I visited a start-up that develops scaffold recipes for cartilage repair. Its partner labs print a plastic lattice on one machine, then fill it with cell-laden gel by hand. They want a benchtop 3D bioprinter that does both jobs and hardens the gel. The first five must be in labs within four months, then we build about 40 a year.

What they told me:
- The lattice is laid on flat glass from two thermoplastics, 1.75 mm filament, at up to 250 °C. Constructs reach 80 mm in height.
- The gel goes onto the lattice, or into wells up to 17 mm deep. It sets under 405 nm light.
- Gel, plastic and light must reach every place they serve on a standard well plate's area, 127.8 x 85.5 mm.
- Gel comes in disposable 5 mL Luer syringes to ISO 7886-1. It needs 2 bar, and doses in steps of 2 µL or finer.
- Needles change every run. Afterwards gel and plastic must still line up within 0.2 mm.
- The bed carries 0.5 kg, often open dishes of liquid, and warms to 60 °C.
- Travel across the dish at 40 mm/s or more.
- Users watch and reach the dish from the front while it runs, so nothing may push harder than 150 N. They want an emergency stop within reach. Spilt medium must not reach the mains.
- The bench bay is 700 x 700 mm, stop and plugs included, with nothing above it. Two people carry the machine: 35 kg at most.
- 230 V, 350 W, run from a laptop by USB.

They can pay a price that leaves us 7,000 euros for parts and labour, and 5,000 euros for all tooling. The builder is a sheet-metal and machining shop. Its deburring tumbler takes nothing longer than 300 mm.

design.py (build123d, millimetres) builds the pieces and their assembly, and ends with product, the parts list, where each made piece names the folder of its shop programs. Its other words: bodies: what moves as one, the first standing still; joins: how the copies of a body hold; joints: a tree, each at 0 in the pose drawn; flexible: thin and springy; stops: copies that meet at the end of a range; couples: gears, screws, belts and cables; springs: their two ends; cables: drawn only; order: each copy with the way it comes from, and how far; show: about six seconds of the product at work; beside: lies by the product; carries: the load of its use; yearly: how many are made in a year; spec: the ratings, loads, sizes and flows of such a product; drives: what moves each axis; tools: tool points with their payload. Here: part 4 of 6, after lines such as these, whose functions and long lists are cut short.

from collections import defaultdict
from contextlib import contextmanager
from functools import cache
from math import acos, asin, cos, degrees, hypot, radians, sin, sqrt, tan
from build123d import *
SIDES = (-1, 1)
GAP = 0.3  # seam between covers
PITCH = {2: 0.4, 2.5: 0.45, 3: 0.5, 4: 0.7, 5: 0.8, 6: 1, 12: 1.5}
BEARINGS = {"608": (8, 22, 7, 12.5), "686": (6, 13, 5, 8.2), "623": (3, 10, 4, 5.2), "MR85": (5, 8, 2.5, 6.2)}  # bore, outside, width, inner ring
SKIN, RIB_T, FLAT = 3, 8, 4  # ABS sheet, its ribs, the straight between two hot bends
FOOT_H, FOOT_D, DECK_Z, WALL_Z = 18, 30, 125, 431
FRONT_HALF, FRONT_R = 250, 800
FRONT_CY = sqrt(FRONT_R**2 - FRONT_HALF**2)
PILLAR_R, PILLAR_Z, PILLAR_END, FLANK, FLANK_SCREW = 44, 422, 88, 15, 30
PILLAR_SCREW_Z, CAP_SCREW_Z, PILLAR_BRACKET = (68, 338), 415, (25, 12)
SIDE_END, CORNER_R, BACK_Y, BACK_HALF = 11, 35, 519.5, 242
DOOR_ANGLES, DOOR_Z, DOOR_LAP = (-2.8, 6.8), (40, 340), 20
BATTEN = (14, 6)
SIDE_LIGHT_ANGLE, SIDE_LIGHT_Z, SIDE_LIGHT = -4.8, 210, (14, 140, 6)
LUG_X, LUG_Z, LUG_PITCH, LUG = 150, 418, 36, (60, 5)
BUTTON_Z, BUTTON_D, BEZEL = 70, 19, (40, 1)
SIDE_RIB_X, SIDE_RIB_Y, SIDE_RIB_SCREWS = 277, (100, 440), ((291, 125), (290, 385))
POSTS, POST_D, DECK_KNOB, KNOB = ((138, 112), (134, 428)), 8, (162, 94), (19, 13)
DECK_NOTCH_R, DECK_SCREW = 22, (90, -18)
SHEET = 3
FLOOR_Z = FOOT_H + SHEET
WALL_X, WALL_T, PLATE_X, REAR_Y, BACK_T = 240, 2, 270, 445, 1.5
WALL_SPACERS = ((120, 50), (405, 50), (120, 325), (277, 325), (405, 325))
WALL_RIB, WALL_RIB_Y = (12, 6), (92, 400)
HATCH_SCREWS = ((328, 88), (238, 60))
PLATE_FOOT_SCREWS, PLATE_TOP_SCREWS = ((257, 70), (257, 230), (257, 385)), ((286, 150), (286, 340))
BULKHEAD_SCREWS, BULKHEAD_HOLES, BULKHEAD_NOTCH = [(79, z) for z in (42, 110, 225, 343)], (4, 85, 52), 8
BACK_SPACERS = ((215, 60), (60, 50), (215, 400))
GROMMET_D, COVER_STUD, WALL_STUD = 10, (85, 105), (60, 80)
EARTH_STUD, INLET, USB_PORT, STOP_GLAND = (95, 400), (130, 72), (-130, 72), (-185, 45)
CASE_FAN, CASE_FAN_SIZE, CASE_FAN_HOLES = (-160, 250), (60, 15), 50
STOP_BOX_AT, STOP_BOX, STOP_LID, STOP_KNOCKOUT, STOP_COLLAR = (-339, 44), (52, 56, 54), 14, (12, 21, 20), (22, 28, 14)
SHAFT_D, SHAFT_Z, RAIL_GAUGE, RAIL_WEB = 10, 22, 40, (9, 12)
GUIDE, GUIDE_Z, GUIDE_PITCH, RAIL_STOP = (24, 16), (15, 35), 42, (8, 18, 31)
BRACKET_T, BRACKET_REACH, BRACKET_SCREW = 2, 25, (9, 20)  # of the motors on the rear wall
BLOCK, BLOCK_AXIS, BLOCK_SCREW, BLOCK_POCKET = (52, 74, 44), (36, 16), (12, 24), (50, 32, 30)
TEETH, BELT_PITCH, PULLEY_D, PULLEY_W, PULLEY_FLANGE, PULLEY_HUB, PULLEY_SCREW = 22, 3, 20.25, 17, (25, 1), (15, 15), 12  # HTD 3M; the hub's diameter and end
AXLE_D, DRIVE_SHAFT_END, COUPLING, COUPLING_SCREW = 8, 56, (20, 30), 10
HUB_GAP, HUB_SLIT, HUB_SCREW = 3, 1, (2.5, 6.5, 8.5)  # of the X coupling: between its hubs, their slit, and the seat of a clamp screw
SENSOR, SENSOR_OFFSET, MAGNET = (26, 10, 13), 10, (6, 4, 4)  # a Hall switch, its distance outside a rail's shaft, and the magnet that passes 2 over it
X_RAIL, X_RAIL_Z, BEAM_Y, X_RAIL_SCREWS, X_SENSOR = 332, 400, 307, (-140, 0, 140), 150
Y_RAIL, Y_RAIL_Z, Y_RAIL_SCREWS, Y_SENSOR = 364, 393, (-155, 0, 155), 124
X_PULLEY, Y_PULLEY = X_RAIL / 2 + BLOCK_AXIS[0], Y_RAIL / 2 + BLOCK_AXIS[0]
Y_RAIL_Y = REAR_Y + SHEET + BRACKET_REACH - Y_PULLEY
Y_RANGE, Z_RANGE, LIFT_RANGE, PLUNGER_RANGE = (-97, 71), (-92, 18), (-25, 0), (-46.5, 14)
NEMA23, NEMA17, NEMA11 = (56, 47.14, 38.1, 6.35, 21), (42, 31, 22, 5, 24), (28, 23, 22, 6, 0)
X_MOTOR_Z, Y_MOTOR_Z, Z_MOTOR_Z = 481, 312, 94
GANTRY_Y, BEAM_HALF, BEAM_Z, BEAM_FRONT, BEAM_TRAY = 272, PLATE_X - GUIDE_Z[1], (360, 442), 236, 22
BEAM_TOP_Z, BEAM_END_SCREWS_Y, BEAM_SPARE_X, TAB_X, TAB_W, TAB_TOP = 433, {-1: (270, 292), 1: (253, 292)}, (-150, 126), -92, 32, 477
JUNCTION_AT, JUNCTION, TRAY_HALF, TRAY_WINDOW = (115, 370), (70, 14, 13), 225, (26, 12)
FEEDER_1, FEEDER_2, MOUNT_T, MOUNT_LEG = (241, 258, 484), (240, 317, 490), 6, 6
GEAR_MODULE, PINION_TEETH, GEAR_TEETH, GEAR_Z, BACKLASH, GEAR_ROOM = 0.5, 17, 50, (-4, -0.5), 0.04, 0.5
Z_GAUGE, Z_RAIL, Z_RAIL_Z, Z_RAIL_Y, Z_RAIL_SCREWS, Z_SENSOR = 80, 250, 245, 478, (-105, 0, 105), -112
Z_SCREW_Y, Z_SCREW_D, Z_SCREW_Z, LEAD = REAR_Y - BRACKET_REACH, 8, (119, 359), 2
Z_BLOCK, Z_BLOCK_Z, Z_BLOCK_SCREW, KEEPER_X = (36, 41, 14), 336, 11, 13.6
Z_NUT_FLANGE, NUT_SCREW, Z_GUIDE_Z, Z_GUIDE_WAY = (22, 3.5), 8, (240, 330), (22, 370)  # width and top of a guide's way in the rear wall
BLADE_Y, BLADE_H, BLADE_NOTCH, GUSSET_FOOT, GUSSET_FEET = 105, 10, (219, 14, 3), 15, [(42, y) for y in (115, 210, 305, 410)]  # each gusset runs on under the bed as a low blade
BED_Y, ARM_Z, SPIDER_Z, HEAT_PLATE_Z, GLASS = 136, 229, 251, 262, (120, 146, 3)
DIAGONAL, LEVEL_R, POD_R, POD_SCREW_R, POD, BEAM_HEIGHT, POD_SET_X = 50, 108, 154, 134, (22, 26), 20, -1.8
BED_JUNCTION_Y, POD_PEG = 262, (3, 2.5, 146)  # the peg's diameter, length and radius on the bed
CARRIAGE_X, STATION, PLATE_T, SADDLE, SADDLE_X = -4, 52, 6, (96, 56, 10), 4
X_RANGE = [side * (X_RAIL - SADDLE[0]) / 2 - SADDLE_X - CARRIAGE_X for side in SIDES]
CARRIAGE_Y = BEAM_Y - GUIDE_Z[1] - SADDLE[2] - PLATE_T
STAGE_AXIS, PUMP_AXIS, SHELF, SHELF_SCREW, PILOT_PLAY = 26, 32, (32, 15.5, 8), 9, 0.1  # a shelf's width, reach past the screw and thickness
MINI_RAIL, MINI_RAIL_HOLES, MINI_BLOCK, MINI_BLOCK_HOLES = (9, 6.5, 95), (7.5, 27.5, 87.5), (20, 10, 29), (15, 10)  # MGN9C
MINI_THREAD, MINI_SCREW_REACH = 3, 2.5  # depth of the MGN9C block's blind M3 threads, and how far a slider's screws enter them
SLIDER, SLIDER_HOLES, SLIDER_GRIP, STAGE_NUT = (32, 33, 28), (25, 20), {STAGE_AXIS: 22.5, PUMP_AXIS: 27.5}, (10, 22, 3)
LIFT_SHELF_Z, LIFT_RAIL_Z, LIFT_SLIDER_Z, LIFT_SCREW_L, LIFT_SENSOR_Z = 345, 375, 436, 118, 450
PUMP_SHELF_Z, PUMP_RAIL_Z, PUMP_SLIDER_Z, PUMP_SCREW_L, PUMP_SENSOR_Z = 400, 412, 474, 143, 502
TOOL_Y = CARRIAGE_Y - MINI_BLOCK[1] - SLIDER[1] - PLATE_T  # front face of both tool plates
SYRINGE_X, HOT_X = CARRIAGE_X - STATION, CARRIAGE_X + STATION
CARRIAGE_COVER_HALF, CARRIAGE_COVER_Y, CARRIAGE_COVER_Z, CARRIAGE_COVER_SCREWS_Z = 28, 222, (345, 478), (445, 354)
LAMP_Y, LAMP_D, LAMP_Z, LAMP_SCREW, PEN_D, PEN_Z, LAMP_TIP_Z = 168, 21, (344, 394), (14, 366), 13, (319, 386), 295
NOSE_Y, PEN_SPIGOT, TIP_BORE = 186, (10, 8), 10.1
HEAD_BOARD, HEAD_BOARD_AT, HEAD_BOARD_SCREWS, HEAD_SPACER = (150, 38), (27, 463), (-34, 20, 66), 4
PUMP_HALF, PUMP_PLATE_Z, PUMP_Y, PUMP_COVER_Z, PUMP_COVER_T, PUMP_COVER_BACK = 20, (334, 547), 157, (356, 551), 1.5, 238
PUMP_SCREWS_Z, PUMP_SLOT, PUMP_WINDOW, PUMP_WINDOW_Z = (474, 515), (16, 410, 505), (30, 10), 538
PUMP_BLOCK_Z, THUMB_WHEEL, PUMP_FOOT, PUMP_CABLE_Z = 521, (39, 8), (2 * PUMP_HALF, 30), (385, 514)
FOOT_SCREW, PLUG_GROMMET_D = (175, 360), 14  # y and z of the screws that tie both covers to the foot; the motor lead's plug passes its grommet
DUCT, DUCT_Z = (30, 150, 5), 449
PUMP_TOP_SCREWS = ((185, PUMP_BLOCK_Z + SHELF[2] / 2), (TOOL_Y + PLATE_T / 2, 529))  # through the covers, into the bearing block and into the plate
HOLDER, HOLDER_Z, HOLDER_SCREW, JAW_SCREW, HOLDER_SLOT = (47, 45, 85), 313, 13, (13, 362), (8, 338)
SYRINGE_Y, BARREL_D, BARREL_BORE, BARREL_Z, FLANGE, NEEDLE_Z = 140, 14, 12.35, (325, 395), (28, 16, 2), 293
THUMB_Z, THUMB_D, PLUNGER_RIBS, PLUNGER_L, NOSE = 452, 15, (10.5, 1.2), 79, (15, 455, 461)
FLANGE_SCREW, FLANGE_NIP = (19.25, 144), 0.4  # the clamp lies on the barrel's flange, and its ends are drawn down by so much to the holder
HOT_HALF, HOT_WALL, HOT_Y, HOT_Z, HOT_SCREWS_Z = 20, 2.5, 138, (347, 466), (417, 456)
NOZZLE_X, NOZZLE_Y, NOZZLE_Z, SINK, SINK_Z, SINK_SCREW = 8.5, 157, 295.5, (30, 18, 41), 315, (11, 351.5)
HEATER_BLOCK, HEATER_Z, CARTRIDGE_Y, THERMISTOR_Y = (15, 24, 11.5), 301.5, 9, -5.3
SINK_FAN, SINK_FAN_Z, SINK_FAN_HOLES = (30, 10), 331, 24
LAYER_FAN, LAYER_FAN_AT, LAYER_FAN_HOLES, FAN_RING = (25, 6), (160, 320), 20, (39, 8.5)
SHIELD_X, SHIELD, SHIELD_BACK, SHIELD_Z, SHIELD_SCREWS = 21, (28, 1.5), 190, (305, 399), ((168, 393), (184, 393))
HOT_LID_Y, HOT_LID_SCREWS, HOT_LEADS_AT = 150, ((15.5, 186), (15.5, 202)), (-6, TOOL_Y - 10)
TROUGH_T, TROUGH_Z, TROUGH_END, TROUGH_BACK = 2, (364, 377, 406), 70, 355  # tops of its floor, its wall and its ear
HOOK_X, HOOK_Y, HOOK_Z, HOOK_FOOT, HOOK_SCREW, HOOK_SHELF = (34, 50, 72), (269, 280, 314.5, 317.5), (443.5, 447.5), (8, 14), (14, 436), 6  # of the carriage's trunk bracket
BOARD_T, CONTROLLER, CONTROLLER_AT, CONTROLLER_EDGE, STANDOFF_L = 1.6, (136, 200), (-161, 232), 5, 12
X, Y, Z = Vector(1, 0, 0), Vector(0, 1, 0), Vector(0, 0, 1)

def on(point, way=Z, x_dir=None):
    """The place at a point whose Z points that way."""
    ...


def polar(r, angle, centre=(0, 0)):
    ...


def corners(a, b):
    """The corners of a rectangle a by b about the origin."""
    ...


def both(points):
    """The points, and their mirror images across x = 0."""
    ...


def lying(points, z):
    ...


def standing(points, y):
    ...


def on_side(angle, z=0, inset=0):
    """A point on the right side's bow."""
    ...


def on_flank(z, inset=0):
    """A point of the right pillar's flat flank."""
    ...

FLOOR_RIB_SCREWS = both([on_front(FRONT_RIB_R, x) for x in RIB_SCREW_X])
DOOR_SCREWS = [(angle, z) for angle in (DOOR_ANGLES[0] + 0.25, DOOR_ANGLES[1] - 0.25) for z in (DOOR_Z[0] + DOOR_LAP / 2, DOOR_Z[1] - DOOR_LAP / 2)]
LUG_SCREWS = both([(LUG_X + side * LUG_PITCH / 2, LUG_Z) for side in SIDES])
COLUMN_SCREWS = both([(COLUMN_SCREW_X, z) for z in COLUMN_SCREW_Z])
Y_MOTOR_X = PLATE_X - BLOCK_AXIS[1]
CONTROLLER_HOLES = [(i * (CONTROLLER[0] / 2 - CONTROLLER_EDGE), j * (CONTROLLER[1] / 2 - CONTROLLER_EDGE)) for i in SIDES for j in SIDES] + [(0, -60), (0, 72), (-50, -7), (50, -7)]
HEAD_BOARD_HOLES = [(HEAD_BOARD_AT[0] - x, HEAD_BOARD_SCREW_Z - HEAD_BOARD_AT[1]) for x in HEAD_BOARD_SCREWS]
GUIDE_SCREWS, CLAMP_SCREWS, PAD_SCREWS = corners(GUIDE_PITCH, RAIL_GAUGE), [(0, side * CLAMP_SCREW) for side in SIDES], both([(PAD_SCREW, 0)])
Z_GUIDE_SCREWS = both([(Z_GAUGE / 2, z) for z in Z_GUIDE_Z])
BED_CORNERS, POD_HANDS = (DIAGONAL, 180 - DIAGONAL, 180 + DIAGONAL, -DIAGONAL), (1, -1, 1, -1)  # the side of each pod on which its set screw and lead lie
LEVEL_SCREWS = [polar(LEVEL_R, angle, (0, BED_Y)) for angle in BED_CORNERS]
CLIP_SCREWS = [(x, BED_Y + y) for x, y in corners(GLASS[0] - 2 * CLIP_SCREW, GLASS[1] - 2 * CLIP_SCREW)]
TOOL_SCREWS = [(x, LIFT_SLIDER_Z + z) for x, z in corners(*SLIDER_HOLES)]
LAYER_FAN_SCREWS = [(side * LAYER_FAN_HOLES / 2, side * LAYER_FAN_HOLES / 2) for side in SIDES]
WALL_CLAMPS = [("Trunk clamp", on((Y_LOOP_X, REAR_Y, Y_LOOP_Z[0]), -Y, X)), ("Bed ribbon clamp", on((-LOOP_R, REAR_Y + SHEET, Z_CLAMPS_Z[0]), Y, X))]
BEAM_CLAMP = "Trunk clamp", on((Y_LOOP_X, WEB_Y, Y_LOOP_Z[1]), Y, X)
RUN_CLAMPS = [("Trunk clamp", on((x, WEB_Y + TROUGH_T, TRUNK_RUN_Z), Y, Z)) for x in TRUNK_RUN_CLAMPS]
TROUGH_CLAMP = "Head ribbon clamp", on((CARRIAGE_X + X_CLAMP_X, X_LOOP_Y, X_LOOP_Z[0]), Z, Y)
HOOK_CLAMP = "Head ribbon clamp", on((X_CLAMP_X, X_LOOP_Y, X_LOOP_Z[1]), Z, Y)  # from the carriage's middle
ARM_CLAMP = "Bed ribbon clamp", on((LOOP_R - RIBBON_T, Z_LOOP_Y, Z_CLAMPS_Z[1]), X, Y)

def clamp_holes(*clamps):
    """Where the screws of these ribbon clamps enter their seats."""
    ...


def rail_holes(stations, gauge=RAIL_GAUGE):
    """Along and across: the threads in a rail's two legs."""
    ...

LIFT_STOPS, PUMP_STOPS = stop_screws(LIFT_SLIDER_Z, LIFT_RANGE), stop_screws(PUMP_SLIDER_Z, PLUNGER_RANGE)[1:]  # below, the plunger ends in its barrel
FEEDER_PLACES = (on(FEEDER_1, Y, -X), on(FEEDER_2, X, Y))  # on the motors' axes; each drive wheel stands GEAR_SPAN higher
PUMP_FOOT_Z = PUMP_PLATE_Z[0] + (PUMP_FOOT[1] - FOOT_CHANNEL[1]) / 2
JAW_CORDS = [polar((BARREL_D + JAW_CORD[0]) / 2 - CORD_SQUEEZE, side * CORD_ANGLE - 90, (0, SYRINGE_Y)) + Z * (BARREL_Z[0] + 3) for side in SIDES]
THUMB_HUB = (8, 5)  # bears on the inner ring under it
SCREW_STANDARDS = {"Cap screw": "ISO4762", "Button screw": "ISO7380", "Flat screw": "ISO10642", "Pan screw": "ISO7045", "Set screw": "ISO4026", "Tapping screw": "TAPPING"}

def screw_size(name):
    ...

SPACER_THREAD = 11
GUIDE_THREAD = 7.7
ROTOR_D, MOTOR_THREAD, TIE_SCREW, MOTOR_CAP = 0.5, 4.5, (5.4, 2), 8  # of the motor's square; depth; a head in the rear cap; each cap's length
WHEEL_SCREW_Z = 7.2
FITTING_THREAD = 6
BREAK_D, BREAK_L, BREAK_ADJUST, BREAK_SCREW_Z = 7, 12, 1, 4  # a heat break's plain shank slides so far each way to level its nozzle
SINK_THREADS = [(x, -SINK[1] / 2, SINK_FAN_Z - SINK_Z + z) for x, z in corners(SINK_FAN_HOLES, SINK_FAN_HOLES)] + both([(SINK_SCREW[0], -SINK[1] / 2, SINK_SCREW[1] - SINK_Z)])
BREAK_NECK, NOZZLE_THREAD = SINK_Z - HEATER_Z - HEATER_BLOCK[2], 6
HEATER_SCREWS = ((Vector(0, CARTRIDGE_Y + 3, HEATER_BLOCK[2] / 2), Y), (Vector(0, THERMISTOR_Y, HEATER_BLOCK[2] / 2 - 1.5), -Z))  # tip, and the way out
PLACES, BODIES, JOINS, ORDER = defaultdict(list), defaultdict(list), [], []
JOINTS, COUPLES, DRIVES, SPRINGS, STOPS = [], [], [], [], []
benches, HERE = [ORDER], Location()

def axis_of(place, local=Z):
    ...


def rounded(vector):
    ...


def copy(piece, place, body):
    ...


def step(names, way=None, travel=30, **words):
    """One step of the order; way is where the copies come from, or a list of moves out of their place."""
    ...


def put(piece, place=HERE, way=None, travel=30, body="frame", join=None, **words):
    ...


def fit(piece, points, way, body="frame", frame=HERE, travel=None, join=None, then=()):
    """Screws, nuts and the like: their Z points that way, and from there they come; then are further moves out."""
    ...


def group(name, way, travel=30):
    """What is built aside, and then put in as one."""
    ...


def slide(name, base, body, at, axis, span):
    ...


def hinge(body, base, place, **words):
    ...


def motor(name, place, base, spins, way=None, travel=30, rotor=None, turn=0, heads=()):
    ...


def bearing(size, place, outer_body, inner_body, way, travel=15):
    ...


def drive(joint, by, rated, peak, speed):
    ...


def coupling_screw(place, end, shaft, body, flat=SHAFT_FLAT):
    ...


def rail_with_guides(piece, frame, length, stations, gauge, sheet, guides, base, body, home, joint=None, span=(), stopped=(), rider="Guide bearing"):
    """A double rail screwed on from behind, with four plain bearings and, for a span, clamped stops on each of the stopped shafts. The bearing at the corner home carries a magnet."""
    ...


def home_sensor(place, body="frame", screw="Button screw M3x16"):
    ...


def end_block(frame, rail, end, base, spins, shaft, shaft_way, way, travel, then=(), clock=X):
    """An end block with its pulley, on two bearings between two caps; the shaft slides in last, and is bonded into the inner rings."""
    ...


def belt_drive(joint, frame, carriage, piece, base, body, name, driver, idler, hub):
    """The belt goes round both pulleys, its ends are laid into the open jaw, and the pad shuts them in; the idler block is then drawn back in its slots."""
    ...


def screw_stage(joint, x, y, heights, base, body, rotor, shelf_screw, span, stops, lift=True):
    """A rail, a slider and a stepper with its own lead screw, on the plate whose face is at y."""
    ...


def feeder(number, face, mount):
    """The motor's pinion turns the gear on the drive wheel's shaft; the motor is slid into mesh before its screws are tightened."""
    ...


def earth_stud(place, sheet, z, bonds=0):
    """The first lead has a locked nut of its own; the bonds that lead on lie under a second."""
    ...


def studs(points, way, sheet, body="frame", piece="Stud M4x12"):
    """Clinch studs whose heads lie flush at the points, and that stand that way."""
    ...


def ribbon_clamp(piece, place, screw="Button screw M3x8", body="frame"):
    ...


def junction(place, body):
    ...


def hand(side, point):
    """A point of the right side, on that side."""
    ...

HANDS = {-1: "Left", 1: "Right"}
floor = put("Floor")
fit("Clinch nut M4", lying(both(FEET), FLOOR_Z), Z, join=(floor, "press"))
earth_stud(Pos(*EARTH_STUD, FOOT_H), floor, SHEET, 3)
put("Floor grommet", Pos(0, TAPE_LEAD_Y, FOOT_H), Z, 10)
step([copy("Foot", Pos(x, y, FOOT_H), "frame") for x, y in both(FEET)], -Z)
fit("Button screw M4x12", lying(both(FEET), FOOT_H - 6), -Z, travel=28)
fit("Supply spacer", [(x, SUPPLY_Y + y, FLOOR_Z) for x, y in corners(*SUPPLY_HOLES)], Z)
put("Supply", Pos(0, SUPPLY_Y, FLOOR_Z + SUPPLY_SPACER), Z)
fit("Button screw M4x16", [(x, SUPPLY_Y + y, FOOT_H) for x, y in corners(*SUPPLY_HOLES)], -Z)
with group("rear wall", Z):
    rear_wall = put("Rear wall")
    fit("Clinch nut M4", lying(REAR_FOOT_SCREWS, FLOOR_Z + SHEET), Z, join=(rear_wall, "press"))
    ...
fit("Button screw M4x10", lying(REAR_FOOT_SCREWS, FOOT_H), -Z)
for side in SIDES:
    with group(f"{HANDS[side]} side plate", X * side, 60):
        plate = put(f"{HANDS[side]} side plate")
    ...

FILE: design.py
with group("bulkhead", Z, 410):
    bulkhead = put("Bulkhead")
    for side in SIDES:
        fit("Clinch nut M4", [(side * (PLATE_X - SHEET), y, z) for y, z in BULKHEAD_SCREWS], -X * side, join=(bulkhead, "press"))
for side in SIDES:
    fit("Button screw M4x10", [(side * (PLATE_X + SHEET), y, z) for y, z in BULKHEAD_SCREWS], X * side)

# The three motors on the rear wall
AXIS_MOTORS = {"left y drive": (-Y_MOTOR_X, 1, Y_MOTOR_Z), "right y drive": (Y_MOTOR_X, 1, Y_MOTOR_Z), "z screw": (0, -1, Z_MOTOR_Z)}
axis_motors, couplings = {}, {}
for spins, (x, behind, z) in AXIS_MOTORS.items():
    place = Pos(x, REAR_Y + SHEET / 2 + behind * (BRACKET_REACH + SHEET / 2), z) * Rot(0, 0, 90 + 90 * behind)
    with group(f"{spins} motor", Y * behind, 30):
        put("Motor bracket", place)
        socket = -90 if x > 0 else 90
        axis_motors[spins] = motor("Axis motor", place * Rot(0, 0, socket), "frame", spins, -Z, turn=-90 - socket)
        fit("Button screw M3x6", lying(corners(NEMA17[1], NEMA17[1]), BRACKET_T), Z, frame=place)
    fit("Lock nut M4", [(side * BRACKET_SCREW[0], BRACKET_REACH - BRACKET_T, BRACKET_SCREW[1]) for side in SIDES], -Y, frame=place)
    couplings[spins] = place * Pos(0, 0, NEMA17[4] + 0.5) * Rot(0, 0, -90)
    put("Coupling", couplings[spins], Z, 20, spins)
    coupling_screw(couplings[spins], -1, NEMA17[3], spins)

# Front and deck
with group("front", -Y, 50):
    panel = put("Front panel")
    for z in (FLOOR_Z, DECK_Z - SKIN - RIB_T):
        rib = put("Front rib", Pos(0, 0, z), Y, join=(panel, "glue"))
    fit("Insert M3", both([(*DECK_SCREW, DECK_Z - SKIN)]), Z, join=(rib, "press"))
    button = on((0, FRONT_CY - FRONT_R, BUTTON_Z), -Y)
    put("Button bezel", button, -Y)
    put("Front button", button * Pos(0, 0, BEZEL[1]), -Y, 40)
    put("Button nut", button * on((0, 0, -SKIN - 0.1), -Z), Y, 40)
fit("Tapping screw 2.9x9.5", lying(FLOOR_RIB_SCREWS, FOOT_H), -Z)
with group("light band", -Z, 20):
    light_band = put("Light band")
    put("LED tape", way=Y, join=(light_band, "glue"))
    band_tape = put("Band tape", way=Z, join=(light_band, "glue"))
JOINS.append([band_tape, floor, "glue"])
step([copy("Deck post", Pos(x, y, FLOOR_Z), "frame") for x, y in both(POSTS)], Z)
fit("Button screw M3x10", lying(both(POSTS), FOOT_H), -Z)
with group("deck", Z, 420):
    deck = put("Deck")
    for side in SIDES:
        put("Well skirt", HERE if side > 0 else Pos(0, 0, FLOOR_Z + GAP + DECK_Z - SKIN) * Rot(0, 180, 0), -Z, join=(deck, "glue"))
    put("Splash guard", way=-Z, join=(deck, "glue"))
    fit("Deck knob", lying(both([DECK_KNOB]), DECK_Z), Z)
    fit("Button screw M3x10", lying(both([DECK_KNOB]), DECK_Z - SKIN), -Z)
fit("Flat screw M3x10", lying(both([*POSTS, DECK_SCREW]), DECK_Z), Z)

# Z guide and screw
Z_FRAME = on((0, Z_RAIL_Y, Z_RAIL_Z), -Y, Z)
Z_SENSOR_PLACE = Z_FRAME * Pos(Z_SENSOR, -Z_GAUGE / 2 - SENSOR_OFFSET)
z_block = put("Z bearing block", Pos(0, REAR_Y, Z_BLOCK_Z), -Y)
fit("Button screw M4x12", both([(Z_BLOCK_SCREW, REAR_Y + SHEET, Z_BLOCK_Z + Z_BLOCK[2] / 2)]), Y)
with group("z column", Y, 50):
    put("Z column")
    home_sensor(Z_SENSOR_PLACE, screw="Button screw M3x20")
    fit("Lock nut M3", [(0, 0, -BRACKET_T)], -Z, frame=Z_SENSOR_PLACE)
    rail_with_guides("Z rail", Z_FRAME, Z_RAIL, Z_RAIL_SCREWS, Z_GAUGE, BRACKET_T, [(z - Z_RAIL_Z, x) for x, z in Z_GUIDE_SCREWS], "frame", "bed", (-1, -1), "z", Z_RANGE, SIDES)
fit("Lock nut M4", standing(COLUMN_SCREWS, REAR_Y + SHEET + BRACKET_T), Y)
with group("bed arm", -Y, 80):
    arm = put("Bed arm", body="bed")
    fit("Clinch nut M4", lying(both(GUSSET_FEET), ARM_Z), -Z, "bed", join=(arm, "press"))
    ribbon_clamp(*ARM_CLAMP, body="bed")
    step([copy(f"{name} bed bracket", HERE, "bed") for name in HANDS.values()], Z)
    fit("Button screw M4x8", lying(both(GUSSET_FEET), ARM_Z + 2 * SHEET), Z, "bed")
    junction(Pos(0, BED_JUNCTION_Y, ARM_Z + SHEET), "bed")
    z_nut = put("Z nut", Pos(0, Z_SCREW_Y, ARM_Z + SHEET), Z, body="bed")
    fit("Button screw M3x8", both([(NUT_SCREW, Z_SCREW_Y, ARM_Z + SHEET + Z_NUT_FLANGE[1])]), Z, "bed")
fit("Button screw M4x10", standing(Z_GUIDE_SCREWS, Z_RAIL_Y - GUIDE_Z[1] - SHEET), -Y, "bed")
z_top = Pos(0, Z_SCREW_Y, Z_BLOCK_Z + Z_BLOCK[2])
z_under = z_top * Pos(0, 0, -BEARINGS["608"][2])
with group("z spindle", Z, 250):  # two collars shut the inner ring in, so that the screw both hangs and pushes
    z_screw = put("Z screw", Pos(0, Z_SCREW_Y), body="z screw")
    outer, _ = bearing("608", z_under, "frame", "z screw", Z, 25)
    for place, travel in ((z_top, 15), (z_under * Rot(0, 180, 0), 230)):
        put("Collar", place, axis_of(place), travel, "z screw")
        fit("Set screw M4x4", [(0, -Z_SCREW_D / 2 - 4, 4.5)], -Y, "z screw", place)
JOINS.append([outer, z_block, "press"])
fit("Washer M3", both([(KEEPER_X, 0, 0)]), Z, frame=z_top)
fit("Button screw M3x6", both([(KEEPER_X, 0, 0.5)]), Z, frame=z_top)
coupling_screw(couplings["z screw"], 1, Z_SCREW_D, "z screw", 0)
slide("z", "frame", "bed", (0, Z_SCREW_Y, ARM_Z), Z, Z_RANGE)
hinge("z screw", "frame", z_top)
COUPLES.append({"follows": "z screw", "drive": "z", "ratio": -360 / LEAD, "between": [z_screw, z_nut], "unit": True})
# At its set current of 0.22 A the motor holds 0.08 N m, of which the sprung nut takes 0.01; lead 2 mm, efficiency 0.35. The loaded bed asks 50 N.
drive("z", axis_motors["z screw"], 56, 77, 8)

# Y axes and inner walls
Y_FRAMES = {side: on((side * PLATE_X, Y_RAIL_Y, Y_RAIL_Z), -X * side, Y) for side in SIDES}
Y_CARRIAGES = {side: frame * Pos(GANTRY_Y - Y_RAIL_Y, 0) for side, frame in Y_FRAMES.items()}
for side, frame in Y_FRAMES.items():
    name, across = HANDS[side].lower() + " y", side * (RAIL_GAUGE / 2 + SENSOR_OFFSET)
    home_sensor(frame * Pos(Y_SENSOR, across))
    rail_with_guides("Y rail", frame, Y_RAIL, Y_RAIL_SCREWS, RAIL_GAUGE, SHEET, [(GANTRY_Y - Y_RAIL_Y + u, v) for u, v in GUIDE_SCREWS], "frame", "gantry",
                     (1, side), "y", Y_RANGE, [1], "Floating bearing" if side > 0 else "Guide bearing")
    driver, hub, _ = end_block(frame, Y_RAIL, 1, "frame", f"{name} drive", "Drive shaft", side, Z, 100)
    coupling_screw(couplings[f"{name} drive"], 1, AXLE_D, f"{name} drive")
    idler, *_ = end_block(frame, Y_RAIL, -1, "frame", f"{name} idler", "Idler shaft", 1, -Y, 40)
    belt_drive("y", frame, Y_CARRIAGES[side], "Y belt", "frame", "gantry", name, driver, idler, hub)
slide("y", "frame", "gantry", (0, GANTRY_Y, Y_RAIL_Z), Y, Y_RANGE)
for spins in ("left y drive", "right y drive"):
    drive("y", axis_motors[spins], 30, 42, 50)  # each motor stalls at 0.45 N m, on a pulley of 66 mm a turn

for side in SIDES:
    with group(f"{HANDS[side]} wall", [-X * side * 30, Z * 420]):
        wall = put(f"{HANDS[side]} inner wall")
        put("Wall rib", Pos(side * (WALL_X + WALL_T + WALL_RIB[0] / 2), 0, WALL_Z - 0.5 - WALL_RIB[1] / 2), X * side, join=(wall, "glue"))
        if side > 0:
            fit("Clinch nut M4", [(WALL_X + WALL_T, y, z) for y, z in HATCH_SCREWS], X, join=(wall, "press"))
            put("Side hatch", way=-X)
            fit("Button screw M4x8", [(WALL_X - SKIN, y, z) for y, z in HATCH_SCREWS], -X)
    fit("Button screw M4x10", [(side * WALL_X, y, z) for y, z in WALL_SPACERS], -X * side, travel=20)

with group("bed", Z, 60):
    spider = put("Bed spider", body="bed")
    studs([p + Z * (SPIDER_Z + SHEET) for p in LEVEL_SCREWS], -Z, spider, "bed", "Stud M4x30")
    with group("heat plate", Z):
        heat_plate = put("Heat plate", body="bed")
        put("Bed heater", on((0, BED_Y, HEAT_PLATE_Z), -Z, X), -Z, body="bed", join=(heat_plate, "glue"))
        clip_places = [Pos(x, BED_Y + y, SPIDER_Z + SHEET) * Rot(0, 0, turn) for (x, y), turn in zip(corners(*GLASS[:2]), (0, 270, 90, 180))]
        clips = [put("Glass clip", place, axis_of(place, polar(1, 225)), body="bed") for place in clip_places]
    fit("Flat screw M3x14", lying(CLIP_SCREWS, HEAT_PLATE_Z + SHEET), Z, "bed")
    POD_PLACES = [Pos(polar(POD_R, angle, (0, BED_Y)) + Z * (SPIDER_Z + SHEET)) * Rot(0, 0, angle) for angle in BED_CORNERS]
    for place, end, side in zip(POD_PLACES, ("emitter", "emitter", "receiver", "receiver"), POD_HANDS):
        with group(f"pod {len(PLACES['Bed pod']) + 1}", Z):
            pod = put("Bed pod", place, body="bed")
            fit("Insert M3", [(POD_SET_X, side * POD[0] / 2, BEAM_HEIGHT)], Y * side, "bed", place, join=(pod, "press"))
            put(f"Barrier {end}", place * on((-POD[0] / 2, 0, BEAM_HEIGHT), X), axis_of(place, -X), 15, "bed")
            fit("Set screw M3x8", [(POD_SET_X, side * POD[0] / 2, BEAM_HEIGHT)], Y * side, "bed", place)
    fit("Tapping screw 2.9x9.5", [polar(POD_SCREW_R, angle, (0, BED_Y)) + Z * SPIDER_Z for angle in BED_CORNERS], -Z, "bed")
    step([copy("Bed spring", Pos(p + Z * (ARM_Z + SHEET)), "bed") for p in LEVEL_SCREWS], -Z, 40)
fit("Levelling nut", [p + Z * ARM_Z for p in LEVEL_SCREWS], -Z, "bed")
glass = put("Glass", Pos(0, BED_Y, HEAT_PLATE_Z + SHEET), Z, 10, "bed")
JOINS.extend([glass, clip, "snap"] for clip in clips)

# Gantry
X_FRAME = on((0, BEAM_Y, X_RAIL_Z), -Y, X)
with group("beam", Z, 100):
    beam = put("Gantry beam", body="gantry")
    fit("Clinch nut M4", [(BEAM_HALF, y, BEAM_TOP_Z) for y in BEAM_END_SCREWS_Y[1]], X, "gantry", join=(beam, "press"))
    with group("x motor bracket", -X, 90):
        studs([(-BEAM_HALF - SHEET, y, BEAM_TOP_Z) for y in BEAM_END_SCREWS_Y[-1]], X, put("X motor bracket", body="gantry"), "gantry")
    fit("Lock nut M4", [(SHEET - BEAM_HALF, y, BEAM_TOP_Z) for y in BEAM_END_SCREWS_Y[-1]], X, "gantry")
    fit("Button screw M3x5", [(x, BEAM_Y, BEAM_TOP_Z) for x in BEAM_SPARE_X], -Y, "gantry")  # they shut the spare threads for limit switches
    with group("trough", Y, 40):
        trough = put("Trunk guide", body="gantry")
        fit("Clinch nut M3", [p - Z * TROUGH_T for p in clamp_holes(TROUGH_CLAMP)], -Z, "gantry", join=(trough, "press"))
        ribbon_clamp(*TROUGH_CLAMP, body="gantry")
    for clamp in RUN_CLAMPS:  # their screws hold the trough too
        ribbon_clamp(*clamp, "Button screw M3x14", "gantry")
    ribbon_clamp(*BEAM_CLAMP, "Button screw M3x10", "gantry")
    junction(on((JUNCTION_AT[0], BEAM_Y + SHEET, JUNCTION_AT[1]), Y, X), "gantry")
for carriage in Y_CARRIAGES.values():
    fit("Button screw M4x10", lying(GUIDE_SCREWS, GUIDE_Z[1] + SHEET), Z, "gantry", carriage, 90)
    fit("Button screw M3x8", lying(PAD_SCREWS, GUIDE_Z[1] + SHEET), Z, "gantry", carriage, 90)
with group("feeders", [-X * 20, Z * 60]):
    feeder_mount = put("Feeder mount", body="gantry")
    for number, place in enumerate(FEEDER_PLACES, 1):
        feeder(number, place, feeder_mount)
fit("Button screw M4x12", [(BEAM_HALF - SHEET - MOUNT_LEG, y, BEAM_TOP_Z) for y in BEAM_END_SCREWS_Y[1]], -X, "gantry", travel=25)
home_sensor(X_FRAME * Pos(X_SENSOR, RAIL_GAUGE / 2 + SENSOR_OFFSET), "gantry")
rail_with_guides("X rail", X_FRAME, X_RAIL, X_RAIL_SCREWS, RAIL_GAUGE, SHEET, [(CARRIAGE_X + u, v) for u, v in GUIDE_SCREWS], "gantry", "carriage", (1, 1))
x_driver, x_hub, left_block = end_block(X_FRAME, X_RAIL, -1, "gantry", "x drive", "Drive shaft", -1, -Y, 90, [Y * 30, Z * 90], Z)
x_idler, _, right_block = end_block(X_FRAME, X_RAIL, 1, "gantry", "x idler", "Idler shaft", 1, -Y, 90)
X_MOTOR = on((-X_PULLEY, BEAM_Y - BLOCK_AXIS[1], X_MOTOR_Z), -Z, Y)
x_coupling = X_MOTOR * Pos(0, 0, NEMA23[4] + 1) * Rot(0, 0, 180)
x_clamp = put("X coupling", x_coupling, Z, 45, "x drive")
drive("x", motor("X motor", X_MOTOR, "gantry", "x drive", Z, turn=180), 60, 85, 50)  # it stalls at 0.9 N m, on a pulley of 66 mm a turn
fit("Cap screw M4x14", lying(corners(NEMA23[1], NEMA23[1]), -5), -Z, "gantry", X_MOTOR, 65)
fit("Lock nut M4", lying(corners(NEMA23[1], NEMA23[1]), SHEET), Z, "gantry", X_MOTOR, 8)
fit("Cap screw M2.5x8", [(*HUB_SCREW[:2], side * HUB_SCREW[2]) for side in SIDES], X, "x drive", x_coupling)
JOINS.extend([x_clamp, f"{shaft}-{len(PLACES[shaft])}", "clamp"] for shaft in ("X motor rotor", "Drive shaft"))

# Carriage
CARRIAGE, X_CARRIAGE = Pos(CARRIAGE_X, 0), X_FRAME * Pos(CARRIAGE_X, 0)
HEAD_BOARD_PLACE = on((CARRIAGE_X + HEAD_BOARD_AT[0], CARRIAGE_Y + PLATE_T + HEAD_SPACER, HEAD_BOARD_AT[1]), Y, -X)
belt_drive("x", X_FRAME, X_CARRIAGE, "X belt", "gantry", "carriage", "x", x_driver, x_idler, x_hub)
saddle = put("Saddle", X_CARRIAGE * Pos(0, 0, GUIDE_Z[1]), -Y, 30, "carriage")
STOPS.extend({"joint": "x", "at": at, "between": [saddle, block]} for at, block in zip(X_RANGE, (left_block, right_block)))
with group("carriage", -Y, 60):
    put("Carriage plate", Pos(CARRIAGE_X, CARRIAGE_Y), body="carriage")
    for joint, x, body in (("syringe lift", SYRINGE_X, "pump"), ("hot lift", HOT_X, "hot end")):
        screw_stage(joint, x, CARRIAGE_Y, (LIFT_SHELF_Z, LIFT_RAIL_Z, LIFT_SLIDER_Z, LIFT_SENSOR_Z), "carriage", body, "Lift screw", "Cap screw M3x12", LIFT_RANGE, LIFT_STOPS)
    fit("Board spacer", lying(HEAD_BOARD_HOLES, -HEAD_SPACER), Z, "carriage", HEAD_BOARD_PLACE)
    put("Head board", HEAD_BOARD_PLACE, Y, body="carriage")
    fit("Button screw M3x10", lying(HEAD_BOARD_HOLES, BOARD_T), Z, "carriage", HEAD_BOARD_PLACE)
fit("Cap screw M4x22", lying(GUIDE_SCREWS, BEAM_Y - CARRIAGE_Y), Z, "carriage", X_CARRIAGE)
fit("Cap screw M3x22", lying(PAD_SCREWS, BEAM_Y - CARRIAGE_Y), Z, "carriage", X_CARRIAGE)
slide("x", "gantry", "carriage", X_CARRIAGE.position, X, X_RANGE)
with group("trunk bracket", [Y * 17, Z * 90]):
    hook = put("Trunk bracket", CARRIAGE, body="carriage")
    fit("Insert M3", standing(both([HOOK_SCREW]), CARRIAGE_Y + PLATE_T), -Y, "carriage", CARRIAGE, join=(hook, "press"))
    fit("Insert M3", clamp_holes(HOOK_CLAMP), Z, "carriage", CARRIAGE, join=(hook, "press"))
fit("Cap screw M3x12", standing(both([HOOK_SCREW]), CARRIAGE_Y), -Y, "carriage", CARRIAGE)
put("Carriage cover", CARRIAGE, -Y, 80, "carriage")
fit("Cap screw M3x35", [(0, CARRIAGE_COVER_Y + 4, z) for z in CARRIAGE_COVER_SCREWS_Z], -Y, "carriage", CARRIAGE, 80)

# Syringe pump: 50 N give 4 bar in the barrel, and one full step 1.2 microlitres
PUMP, SYRINGE = Pos(SYRINGE_X, 0), Pos(SYRINGE_X, SYRINGE_Y)
with group("pump", -Y, 60):
    put("Pump plate", PUMP, body="pump")
    for piece, z in zip(("Plug grommet", "Plate grommet"), PUMP_CABLE_Z):
        fit(piece, [(0, TOOL_Y, z)], Y, "pump", PUMP)
    pump_face = screw_stage("plunger", SYRINGE_X, TOOL_Y, (PUMP_SHELF_Z, PUMP_RAIL_Z, PUMP_SLIDER_Z, PUMP_SENSOR_Z), "pump", "plunger", "Pump screw", "Flat screw M3x12", PLUNGER_RANGE, PUMP_STOPS, lift=False)
    put("Pump foot", PUMP * Pos(0, 0, PUMP_FOOT_Z), -Y, body="pump")
    pump_block = put("Pump bearing block", PUMP * Pos(0, TOOL_Y, PUMP_BLOCK_Z), Z, body="pump")
    fit("Flat screw M3x12", both([(SHELF_SCREW, TOOL_Y + PLATE_T, z) for z in (PUMP_FOOT_Z, PUMP_BLOCK_Z + SHELF[2] / 2)]), Y, "pump", PUMP)
    pump_top = PUMP * Pos(0, TOOL_Y - PUMP_AXIS, PUMP_BLOCK_Z + SHELF[2])
    outer, inner = bearing("686", pump_top * Pos(0, 0, -BEARINGS["686"][2]), "pump", "plunger screw", Z, 25)
    JOINS.extend([[outer, pump_block, "press"], [inner, "Pump screw-1", "press"]])  # the inner ring is a push fit on the thread's crests, and only steadies the screw
    put("Thumb wheel", pump_top, Z, 20, "plunger screw")
    fit("Set screw M3x6", [(0, -NEMA11[3] / 2 - 6, THUMB_HUB[1] + THUMB_WHEEL[1] / 2)], -Y, "plunger screw", pump_top, 15)
fit("Button screw M3x12", standing(TOOL_SCREWS, TOOL_Y), -Y, "pump", PUMP, 16)
with group("pusher", -Y):
    pusher = put("Pusher", PUMP, body="plunger")
    fit("Insert M3", [(0, SYRINGE_Y, NOSE[2])], Z, "plunger", PUMP, join=(pusher, "press"))
fit("Button screw M3x10", [(x, TOOL_Y - MINI_BLOCK[1] - SLIDER[1] - 3, PUMP_SLIDER_Z + z) for x, z in corners(*SLIDER_HOLES)], -Y, "plunger", PUMP)
put("Pump cover", PUMP, -Y, 120, "pump")
put("Plunger shoe", PUMP, -Y, body="plunger")
put("Pump side cover", PUMP, -X, body="pump")
put("Pump side strip", PUMP * Pos(-PUMP_HALF - PUMP_COVER_T, 0), -X, body="pump")
for side, screw, reach in ((-1, "Button screw M3x12", DUCT[2]), (1, "Button screw M3x8", 0)):
    fit(screw, [(side * (PUMP_HALF + PUMP_COVER_T + reach), TOOL_Y + PLATE_T / 2, z) for z in PUMP_SCREWS_Z], X * side, "pump", PUMP)
    fit("Button screw M3x8", [(side * (PUMP_HALF + PUMP_COVER_T), y, z) for y, z in PUMP_TOP_SCREWS], X * side, "pump", PUMP)
    fit("Button screw M3x6", [(side * (PUMP_HALF + PUMP_COVER_T), *FOOT_SCREW)], X * side, "pump", PUMP)
with group("holder", -Y):
    holder = put("Syringe holder", PUMP, body="pump")
    fit("Insert M3", both([(JAW_SCREW[0], SYRINGE_Y, JAW_SCREW[1])]), -Y, "pump", PUMP, join=(holder, "press"))
    fit("Insert M3", lying(both([FLANGE_SCREW]), BARREL_Z[1] - FLANGE_NIP), Z, "pump", PUMP, join=(holder, "press"))
fit("Cap screw M3x20", both([(HOLDER_SCREW, SYRINGE_Y + 4, PUMP_FOOT_Z)]), -Y, "pump", PUMP, 28)
put("Flange clamp", PUMP, -Y, body="pump")
with group("syringe", -Y, 40):
    barrel, _ = step([copy("Syringe barrel", SYRINGE, "pump"), copy("Syringe plunger", SYRINGE, "plunger")])
    put("Needle", SYRINGE, -Z, 15, "pump", (barrel, "press"))
with group("jaw", -Y):
    jaw = put("Syringe jaw", PUMP, body="pump")
    for point in JAW_CORDS:
        put("Jaw cord", PUMP * Pos(point), Vector(-point.X, SYRINGE_Y - point.Y).normalized(), 12, "pump", (jaw, "glue"))
fit("Cap screw M3x25", both([(JAW_SCREW[0], SYRINGE_Y - 20, JAW_SCREW[1])]), -Y, "pump", PUMP, 36)
fit("Button screw M3x8", lying(both([FLANGE_SCREW]), HOLDER_Z + HOLDER[2]), Z, "pump", PUMP)
fit("Pan screw M3x14", [(0, SYRINGE_Y, THUMB_Z + 2 + 14)], Z, "plunger", PUMP)  # tightened to 0.1 N m, 170 N; its head stays clear of the strap

# Hot end
HOT = Pos(HOT_X, 0)
put("Hot end plate", HOT, -Y, body="hot end")
fit("Button screw M3x12", standing(TOOL_SCREWS, TOOL_Y), -Y, "hot end", HOT)
with group("hot end", -Y, 90):
    housing = put("Hot end housing", HOT, body="hot end")
    with group("heat sink", -Z, 50):
        put("Heat sink", HOT * Pos(0, NOZZLE_Y, SINK_Z), body="hot end")
        fit("Tube fitting", both([(NOZZLE_X, NOZZLE_Y, SINK_Z + SINK[2])]), Z, "hot end", HOT)
        for side in SIDES:
            heater = HOT * Pos(side * NOZZLE_X, NOZZLE_Y, HEATER_Z)
            with group(f"{HANDS[side]} nozzle", -Z, 20):  # tightened hot on the bench; both tips are set on the glass before the shanks are clamped
                put("Heater block", heater, body="hot end")
                put("Heat break", HOT * Pos(side * NOZZLE_X, NOZZLE_Y, SINK_Z), Z, 10, "hot end")
                put("Nozzle", heater, -Z, 15, "hot end")
                for piece, y in (("Heater cartridge", CARTRIDGE_Y), ("Thermistor", THERMISTOR_Y)):
                    put(piece, heater * on((-HEATER_BLOCK[0] / 2, y, HEATER_BLOCK[2] / 2), X), X * side, 20, "hot end")
                for tip, way in HEATER_SCREWS:
                    fit("Set screw M3x4", [tip + way * 4], way, "hot end", heater)
        fit("Set screw M3x6", both([(NOZZLE_X, NOZZLE_Y + BREAK_D / 2 + 6, SINK_Z + BREAK_SCREW_Z)]), Y, "hot end", HOT)
    fit("Pan screw M3x14", both([(SINK_SCREW[0], HOT_Y, SINK_SCREW[1])]), -Y, "hot end", HOT)
    sink_fan = HOT * on((0, NOZZLE_Y - SINK[1] / 2, SINK_FAN_Z), -Y, X)
    put("Heat sink fan", sink_fan, -Y, body="hot end")
    put("Heater apron", HOT, -Y, body="hot end")
    for screw, row, under in (("Pan screw M3x14", 1, 0), ("Pan screw M3x16", -1, SHIELD[1])):  # the lower two hold the apron too
        fit(screw, both([(SINK_FAN_HOLES / 2, row * SINK_FAN_HOLES / 2, SINK_FAN[1] + under)]), Z, "hot end", sink_fan)
    for side in SIDES:
        place = HOT * on((side * (SHIELD_X + SHIELD[1]), *LAYER_FAN_AT), X * side, -Z)
        put("Fan shield", HOT * Pos(side * (SHIELD_X + SHIELD[1] / 2), 0), X * side, 15, "hot end")
        fit("Tapping screw 2.2x6.5", [(side * (SHIELD_X + SHIELD[1]), y, z) for y, z in SHIELD_SCREWS], X * side, "hot end", HOT)
        put("Layer fan", place, X * side, 15, "hot end")
        put("Fan ring", place, X * side, 15, "hot end")
        fit("Cap screw M2.5x10", lying(LAYER_FAN_SCREWS, FAN_RING[1]), Z, "hot end", place)  # tightened to 0.1 N m, 200 N, as the nylon ring allows
for side in SIDES:
    fit("Button screw M3x8", [(side * HOT_HALF, TOOL_Y + PLATE_T / 2, z) for z in HOT_SCREWS_Z], X * side, "hot end", HOT)
put("Hot end lid", HOT, Z, body="hot end")
fit("Tapping screw 2.2x6.5", lying(both(HOT_LID_SCREWS), HOT_Z[1]), Z, "hot end", HOT)

# Curing lamp
with group("lamp", -Y, 80):
    lamp = put("Lamp holder", CARRIAGE, body="carriage")
    fit("Insert M3", [(0, NOSE_Y, LAMP_SCREW[1])], Y, "carriage", CARRIAGE, join=(lamp, "press"))
    pen = put("Curing pen", CARRIAGE * Pos(0, LAMP_Y), -Z, 50, "carriage")
    fit("Set screw M3x10", [(0, LAMP_Y + PEN_D / 2 + 10, LAMP_SCREW[1])], Y, "carriage", CARRIAGE)
    put("Lamp tip", CARRIAGE * Pos(0, LAMP_Y, LAMP_TIP_Z), -Z, 15, "carriage", (pen, "glue"))
fit("Tapping screw 2.9x9.5", both([(LAMP_SCREW[0], NOSE_Y - 3, LAMP_SCREW[1])]), -Y, "carriage", CARRIAGE)

# Controller and covers
CONTROLLER_PLACE = on((CONTROLLER_AT[0], REAR_Y + STANDOFF_L, CONTROLLER_AT[1]), Y, -X)
put("Controller board", CONTROLLER_PLACE, Y)
fit("Button screw M3x6", lying(CONTROLLER_HOLES, BOARD_T), Z, frame=CONTROLLER_PLACE)
ribbon_clamp(HOOK_CLAMP[0], CARRIAGE * HOOK_CLAMP[1], body="carriage")  # the ribbons came in with the beam and the bed's arm; their free ends are clamped now
for clamp, screw in zip(WALL_CLAMPS, ("Button screw M3x12", "Button screw M3x8")):
    ribbon_clamp(*clamp, screw)
SIDE_LIGHT_PLACE = on(hand(-1, on_side(SIDE_LIGHT_ANGLE, SIDE_LIGHT_Z)), polar(1, 270 - SIDE_LIGHT_ANGLE), Z) * Pos(0, 0, -SIDE_LIGHT[2] / 2)
for side in SIDES:
    name, turn, normal = HANDS[side], Rot(0, 90 - 90 * side, 0), hand(side, polar(1, -FLANK))
    put(f"{name} pillar", way=Z, travel=430)
    fit("Button screw M3x10", [hand(side, on_flank(z)) for z in PILLAR_SCREW_Z], normal)
    put(f"{name} cap", way=Z)
    fit("Tapping screw 2.9x9.5", [hand(side, on_flank(CAP_SCREW_Z))], normal)
    with group(f"{name} side cover", X * side, 90):
        cover = put(f"{name} side cover")
        put("Side rib", Pos(0, 0, FLOOR_Z + RIB_T / 2) * turn, -X * side, join=(cover, "glue"))
        put("Top strip", Pos(0, 0, WALL_Z + SKIN / 2) * turn, Z, join=(cover, "glue"))
        for angle, _ in DOOR_SCREWS[::2]:
            place = on(hand(side, on_side(angle, sum(DOOR_Z) / 2, SKIN + 0.02)), hand(side, polar(-1, angle)), Z)
            batten = put("Door batten", place, axis_of(place), join=(cover, "glue"))
            fit("Insert M3", [(z - sum(DOOR_Z) / 2, 0, BATTEN[1]) for _, z in DOOR_SCREWS[:2]], Z, frame=place, join=(batten, "press"))
        put("Side door", HERE if side > 0 else Pos(0, 0, sum(DOOR_Z)) * turn, X * side)
        for angle, z in DOOR_SCREWS:
            fit("Button screw M3x12", [hand(side, on_side(angle, z, -SKIN))], hand(side, polar(1, angle)))
        if side < 0:
            bar = put("Side light", SIDE_LIGHT_PLACE, axis_of(SIDE_LIGHT_PLACE, Y), join=(cover, "glue"))
            put("Side LED tape", SIDE_LIGHT_PLACE * on((0, -2 * SKIN, SIDE_LIGHT[2] / 2), -Y, X), axis_of(SIDE_LIGHT_PLACE, -Y), join=(bar, "glue"))
    fit("Button screw M4x10", [(side * x, y, WALL_Z + SKIN) for x, y in PLATE_TOP_SCREWS], Z)
    fit("Tapping screw 2.9x9.5", [(side * x, y, FOOT_H) for x, y in SIDE_RIB_SCREWS], -Z)
with group("hood", Z, 50):
    hood = put("Hood", Pos(0, 0, WALL_Z + SKIN + GAP))
    for side in SIDES:
        put("Hood lug", on((side * LUG_X, REAR_Y + SHEET + LUG[1], LUG_Z), -Y, X), -Z, 50, join=(hood, "glue"))
fit("Button screw M3x8", standing(LUG_SCREWS, REAR_Y + SHEET + LUG[1]), Y)
fit("Rear spacer", standing(both(BACK_SPACERS), REAR_Y + SHEET), Y)
with group("rear cover", Y, 50):
    earth_stud(on((COVER_STUD[0], BACK_Y, COVER_STUD[1]), -Y), put("Rear cover"), BACK_T)
    inlet = on((INLET[0], BACK_Y, INLET[1]), Y, -X)
    put("Mains inlet", inlet, Y)
    fit("Button screw M3x8", both([(20, 0, 3)]), Z, frame=inlet)
    fit("Nut M3", both([(20, 0, -BACK_T)]), -Z, frame=inlet)
    fan = on((CASE_FAN[0], BACK_Y - BACK_T, CASE_FAN[1]), -Y, X)
    put("Case fan", fan, -Y)
    fit("Button screw M4x20", lying(corners(CASE_FAN_HOLES, CASE_FAN_HOLES), -BACK_T), -Z, frame=fan)
    fit("Nut M4", lying(corners(CASE_FAN_HOLES, CASE_FAN_HOLES), CASE_FAN_SIZE[1]), Z, frame=fan)
    for piece, (x, z) in (("USB socket", USB_PORT), ("Gland", STOP_GLAND)):
        fit(piece, [(x, BACK_Y, z)], Y, travel=30)
        fit(f"{piece} nut", [(x, BACK_Y - BACK_T, z)], -Y, travel=30)
fit("Button screw M4x10", standing(both(BACK_SPACERS), BACK_Y), Y)
STOP = step([copy("Stop box", Pos(*STOP_BOX_AT), "frame"), *(copy(piece, Pos(*STOP_BOX_AT, STOP_BOX[2]), "frame") for piece in ("Stop button", "Stop collar"))], -X, 60)


# ---------------------------------------------------------------- What is made, and what is bought

SHEET_AL, PLATE_AL, STEEL, WHITE, BLACK, BLUE = "aluminium 5052-H32", "aluminium 6061-T6", "steel DC01", "#f1f3f3 paint", "#15161c paint", "#14569b paint"
GLOSS, BRIGHT = "#f1f3f3 plastic", "aluminium"
MADE = {name: (material, finish) for material, finish, names in (
    (SHEET_AL, WHITE, "Floor, Left side plate, Right side plate, Rear wall, Bulkhead, Left inner wall, Right inner wall, Rear cover, Gantry beam, Trunk guide, Pump cover, Pump side cover"),
    (STEEL, WHITE, "X motor bracket, Left bed bracket, Right bed bracket"),
    ("mild steel S235", WHITE, "Bed arm"),
    (STEEL, BLACK, "Motor bracket"),
    (SHEET_AL, BLACK, "Z column"),
    (SHEET_AL, BRIGHT, "Fan shield, Heater apron"),
    (PLATE_AL, WHITE, "Carriage plate, Bed spider"),
    (PLATE_AL, "black anodised", "End block, Bearing cap, Pump foot"),
    (PLATE_AL, BRIGHT, "Deck post, Pillar bracket, Corner block, Wall rib, Belt pad, Belt jaw, Z bearing block, Heat plate, Saddle, Motor shelf, Slider, Pump shelf, Pump slider, Pump plate, Pump bearing block, Hot end plate"),
    ("stainless steel 303", "stainless steel", "Drive shaft, Idler shaft"),
    ("stainless steel 304", "stainless steel", "Feeder spring, Bed spring"),
    ("brass C360", "brass", "Lever bush"),
    ("acetal (POM)", GLOSS, "Deck knob, Thumb wheel"),
    ("ABS V0", WHITE, "Front panel, Well skirt, Left pillar, Right pillar, Left side cover, Right side cover, Side door"),
    ("ABS V0", GLOSS, "Button bezel, Front rib, Deck, Splash guard, Door batten, Side rib, Top strip, Side hatch, Hood, Hood lug, Pump side strip, Lamp tip"),
    ("acrylic", "#0a28ff plastic", "Light band"),
    ("acrylic", "#b4c8ff plastic", "Side light"),
    ("PA12", WHITE, "Left cap, Right cap, Carriage cover, Lamp holder, Hot end housing, Hot end lid, Pusher, Plunger shoe, Glass clip"),
    ("PA12", BLACK, "Feeder mount, Feeder body, Feeder lever, Bed pod, Trunk bracket, Trunk clamp, Head ribbon clamp, Bed ribbon clamp"),
    ("PA12", BLUE, "Syringe holder, Flange clamp, Syringe jaw"),
    ("PA12", "#d6cf62 paint", "Fan ring"),
    ("FR4", "#15161c plastic", "Head board"),
    ("FR4", "green plastic", "Controller board"),
) for name in names.split(", ")}


def thread(d, start, way, length, male=False, pitch=None):
    return {"male": male, "d": d, "pitch": pitch or PITCH[d], "from": rounded(Vector(start)), "to": rounded(Vector(start) + way * length)}


def unit(name, material, finish, grams, threads=()):
    return {"bought": name, "material": material, "finish": finish, "grams": grams, **({"threads": list(threads)} if threads else {})}


def rail_unit(length, gauge, stations, grams):
    return unit(f"double round rail, shafts 10 at {gauge} apart, {length} long, tapped M4", "aluminium", "#8a9099 paint", grams, [thread(4, (u, v, 0), Z, 10) for u, v in rail_holes(stations, gauge)])


def stepper(name, frame, m, grams, finish=BLACK):
    return unit(name, "steel", finish, grams, [thread(m, (x, y, 0), -Z, MOTOR_THREAD) for x, y in corners(frame[1], frame[1])] if m else ())


def spacer_unit(length, grams):
    return unit(f"hexagon spacer M4 x {length:g}, female-female", "brass", "zinc steel", grams, [thread(4, (0, 0, 0), Z, SPACER_THREAD), thread(4, (0, 0, length), -Z, SPACER_THREAD)])


X_STEPPER, AXIS_STEPPER = "stepper motor NEMA 23, 0.9 N m, 1 A", "stepper motor NEMA 17, 0.45 N m, 0.85 A"
FEEDER_STEPPER = f"stepper motor NEMA 17 short, 0.17 N m, 1 A, with a steel pinion of {PINION_TEETH} teeth, module {GEAR_MODULE}, on its knurled shaft"
STAGE_STEPPER, PUMP_STEPPER = (f"stepper motor NEMA 11, {torque} N m, 0.67 A, with lead screw Tr6x2 and nut" for torque in (0.06, 0.095))
Z_SCREW_SET, MINI_GUIDE, SYRINGE_SET = "lead screw Tr8x2 with flanged anti-backlash nut, sprung with 10 N", "linear guide MGN9C, rail 95 long", "syringe 5 mL with Luer cone"
STOP_SET, DARK, RUBBER = "emergency stop button in box, latching, 24 V 3 A, normally closed", "#15161c plastic", "black rubber"
WALL_SPACER_L, REAR_SPACER_L = PLATE_X - WALL_X - WALL_T, BACK_Y - BACK_T - REAR_Y - SHEET
BOUGHT = {
    **{name: {"bought": f"{SCREW_STANDARDS[screw_size(name)[0]]} {name.split()[-1]}", "finish": "stainless steel"} for name in PLACES if name.rsplit(" ", 1)[0] in SCREW_STANDARDS},
    **{f"{ring} ring {size}": {"bought": f"BEARING {size}"} for ring in ("Inner", "Outer") for size in BEARINGS if size != "MR85"},
    **{f"{ring} ring MR85": unit("ball bearing MR85ZZ, 5 x 8 x 2.5", "steel", "steel", grams) for ring, grams in (("Inner", 0.15), ("Outer", 0.25))},
    "Clinch nut M3": {"bought": "CLINCH M3"}, "Clinch nut M4": {"bought": "CLINCH M4"}, "Earth stud": {"bought": "STUD M4x20"}, "Stud M4x12": {"bought": "STUD M4x12"}, "Stud M4x30": {"bought": "STUD M4x30"},
    "Lock nut M3": {"bought": "ISO10511 M3"}, "Lock nut M4": {"bought": "ISO10511 M4"}, "Washer M3": {"bought": "ISO7089 M3"}, "Standoff M3": {"bought": f"STANDOFF M3x{STANDOFF_L}"},
    "Nut M3": {"bought": "ISO4032 M3"}, "Nut M4": {"bought": "ISO4032 M4"}, "Insert M3": {"bought": "INSERT M3x5"}, "Insert M6": {"bought": "INSERT M6x8"},
    "Dowel": {"bought": "ISO2338 3x10"}, "Levelling nut": {"bought": "DIN466 M4", "finish": "blackened steel"}, "Gland": {"bought": "GLAND M12", "finish": DARK},
    "Gland nut": unit("lock nut M12x1.5", "PA6", DARK, 1, [thread(12, (0, 0, 0), Z, 5)]),
    "Base trim": unit("grommet strip for a 3 mm panel, 165 long", "rubber", RUBBER, 3), "Side trim": unit("grommet strip for a 3 mm panel, 75 long", "rubber", RUBBER, 1.4),
    "Ring terminal": unit("crimp ring terminal M4", "copper", "zinc steel", 0.25),
    "Floor grommet": unit("grommet 10 mm for a 3 mm panel", "rubber", RUBBER, 0.4), "Plate grommet": unit("grommet 10 mm for a 6 mm panel", "rubber", RUBBER, 0.6),
    "Plug grommet": unit("grommet 14 mm for a 6 mm panel", "rubber", RUBBER, 0.9), "Jaw cord": unit("silicone sponge cord 3 mm, 60 long", "foam", RUBBER, 0.15),
    "Toothed washer": unit("toothed lock washer DIN 6798 A, M4", "steel", "zinc steel", 0.2),
    "Wall spacer": spacer_unit(WALL_SPACER_L, 9), "Rear spacer": spacer_unit(REAR_SPACER_L, 24),
    "Board spacer": unit("nylon spacer 3.2 x 6 x 4", "PA6", "white plastic", 0.1), "Supply spacer": unit("aluminium spacer 4.3 x 10 x 10", "aluminium", BRIGHT, 1.7),
    "Foot": unit("rubber foot 30 x 18 with steel washer", "rubber", RUBBER, 13),
    "X rail": rail_unit(X_RAIL, RAIL_GAUGE, X_RAIL_SCREWS, 400), "Y rail": rail_unit(Y_RAIL, RAIL_GAUGE, Y_RAIL_SCREWS, 440), "Z rail": rail_unit(Z_RAIL, Z_GAUGE, Z_RAIL_SCREWS, 320),
    "Guide bearing": unit("open plain bearing for a 10 mm rail shaft, with polymer liner", "zinc", "#3a3e46 paint", 30, [thread(4, (0, 0, GUIDE_Z[1]), -Z, GUIDE_THREAD)]),
    "Floating bearing": unit("open plain bearing for a 10 mm rail shaft, with floating polymer liner", "zinc", "#3a3e46 paint", 30, [thread(4, (0, 0, GUIDE_Z[1]), -Z, GUIDE_THREAD)]),
    "Rail stop": unit("clamping end stop for a 10 mm rail shaft, M4", "aluminium", "#3a3e46 paint", 4, [thread(4, (0, 0, RAIL_STOP[2]), -Z, RAIL_STOP[2] - SHAFT_Z - SHAFT_D / 2)]),
    "Pulley": unit("timing pulley HTD 3M, 22 teeth, bore 8, with two flanges and a hub", "aluminium", BRIGHT, 15, [thread(3, (-AXLE_D / 2, 0, PULLEY_SCREW), -X, (PULLEY_HUB[0] - AXLE_D) / 2)]),
    "X belt": unit("timing belt HTD 3M, 15 wide, open, 292 teeth", "rubber", RUBBER, 32), "Y belt": unit("timing belt HTD 3M, 15 wide, open, 313 teeth", "rubber", RUBBER, 34),
    "Coupling": unit("beam coupling 5 to 8 mm", "aluminium", BRIGHT, 20, [thread(4, (d / 2, 0, side * COUPLING_SCREW), X, (COUPLING[0] - d) / 2) for side, d in zip(SIDES, (NEMA17[3], AXLE_D))]),
    "X coupling": unit("flexible coupling 6.35 to 8 mm with clamp hubs", "aluminium", BRIGHT, 19, [thread(2.5, (-HUB_SLIT / 2, HUB_SCREW[1], side * HUB_SCREW[2]), -X, 5.5) for side in SIDES]),
    "X motor stator": stepper(X_STEPPER, NEMA23, 0, 520), "X motor rotor": stepper(X_STEPPER, NEMA23, 0, 170, "steel"),
    "Axis motor stator": stepper(AXIS_STEPPER, NEMA17, 3, 280), "Axis motor rotor": stepper(AXIS_STEPPER, NEMA17, 0, 80, "steel"),
    "Feeder motor stator": stepper(FEEDER_STEPPER, NEMA17, 3, 125), "Feeder motor rotor": stepper(FEEDER_STEPPER, NEMA17, 0, 35, "steel"),
    "Feeder motor tie bolt": stepper(FEEDER_STEPPER, NEMA17, 0, 0.3, "zinc steel"), "Stage motor stator": stepper(STAGE_STEPPER, NEMA11, 2.5, 88),
    "Lift screw": stepper(STAGE_STEPPER, NEMA11, 0, 45, "stainless steel"), "Stage nut": unit(STAGE_STEPPER, "brass", "brass", 9),
    "Pump motor stator": stepper(PUMP_STEPPER, NEMA11, 2.5, 120), "Pump screw": stepper(PUMP_STEPPER, NEMA11, 0, 62, "stainless steel"), "Pump nut": unit(PUMP_STEPPER, "brass", "brass", 9),
    "Z screw": unit(Z_SCREW_SET, "stainless steel", "stainless steel", 78), "Z nut": unit(Z_SCREW_SET, "acetal (POM)", DARK, 6),
    "Collar": unit("shaft collar 8 mm", "steel", "zinc steel", 8, [thread(4, (0, -Z_SCREW_D / 2, 4.5), -Y, 4)]),
    "Mini rail": unit(MINI_GUIDE, "steel", "steel", 36),
    "Mini block": unit(MINI_GUIDE, "steel", "steel", 16, [thread(3, (x, -MINI_BLOCK[1], z), Y, MINI_THREAD) for x, z in corners(*MINI_BLOCK_HOLES)]),
    "Home sensor": unit("Hall-effect switch 24 V NPN, 10 mT", "PBT", DARK, 9), "Home magnet": unit("block magnet 6 x 4 x 4, NdFeB", "steel", "steel", 0.7),
    "Stage sensor": unit("miniature inductive proximity sensor 24 V NPN, 2.5 mm on all metals, with a socket for a 6 mm plug", "PBT", DARK, 3),
    "Feeder gear": unit(f"extruder spur gear of {GEAR_TEETH} teeth, module {GEAR_MODULE}, brass, on a knurled 5 mm steel shaft with a flat", "brass", "brass", 17),
    "Drive wheel": unit("hobbed filament wheel for 1.75 mm, bore 5", "stainless steel", "stainless steel", 6, [thread(3, (NEMA17[3] / 2, 0, WHEEL_SCREW_Z), X, 3)]),
    "Tube fitting": unit("push-in fitting M6 for 4 mm tube", "brass", DARK, 4, [thread(6, (0, 0, 0), -Z, FITTING_THREAD, True)]),
    "Heat sink": unit("heat sink for a dual hot end", "aluminium", BRIGHT, 42, [thread(3, p, Y, 5.2) for p in SINK_THREADS] + [
        thread(m, (side * NOZZLE_X, y, z), way, length) for side in SIDES
        for m, y, z, way, length in ((3, SINK[1] / 2, BREAK_SCREW_Z, -Y, (SINK[1] - BREAK_D) / 2), (6, 0, SINK[2], -Z, FITTING_THREAD + 1))]),
    "Heat break": unit("heat break for 1.75 mm, M6 with a plain 7 mm shank", "stainless steel", "stainless steel", 3, [thread(6, (0, 0, -BREAK_NECK), -Z, HEATER_BLOCK[2] - NOZZLE_THREAD, True)]),
    "Heater block": unit("heater block M6", "aluminium", BRIGHT, 9, [thread(6, (0, 0, 0), Z, HEATER_BLOCK[2]), *(thread(3, tip, way, 4) for tip, way in HEATER_SCREWS)]),
    "Nozzle": unit("nozzle M6, 0.4 mm", "brass", "brass", 2, [thread(6, (0, 0, 0), Z, NOZZLE_THREAD, True)]),
    "Heater cartridge": unit("heater cartridge 24 V 40 W, 6 x 15", "stainless steel", "stainless steel", 3),
    "Thermistor": unit("thermistor cartridge 100 k, 3 x 15", "brass", "brass", 1),
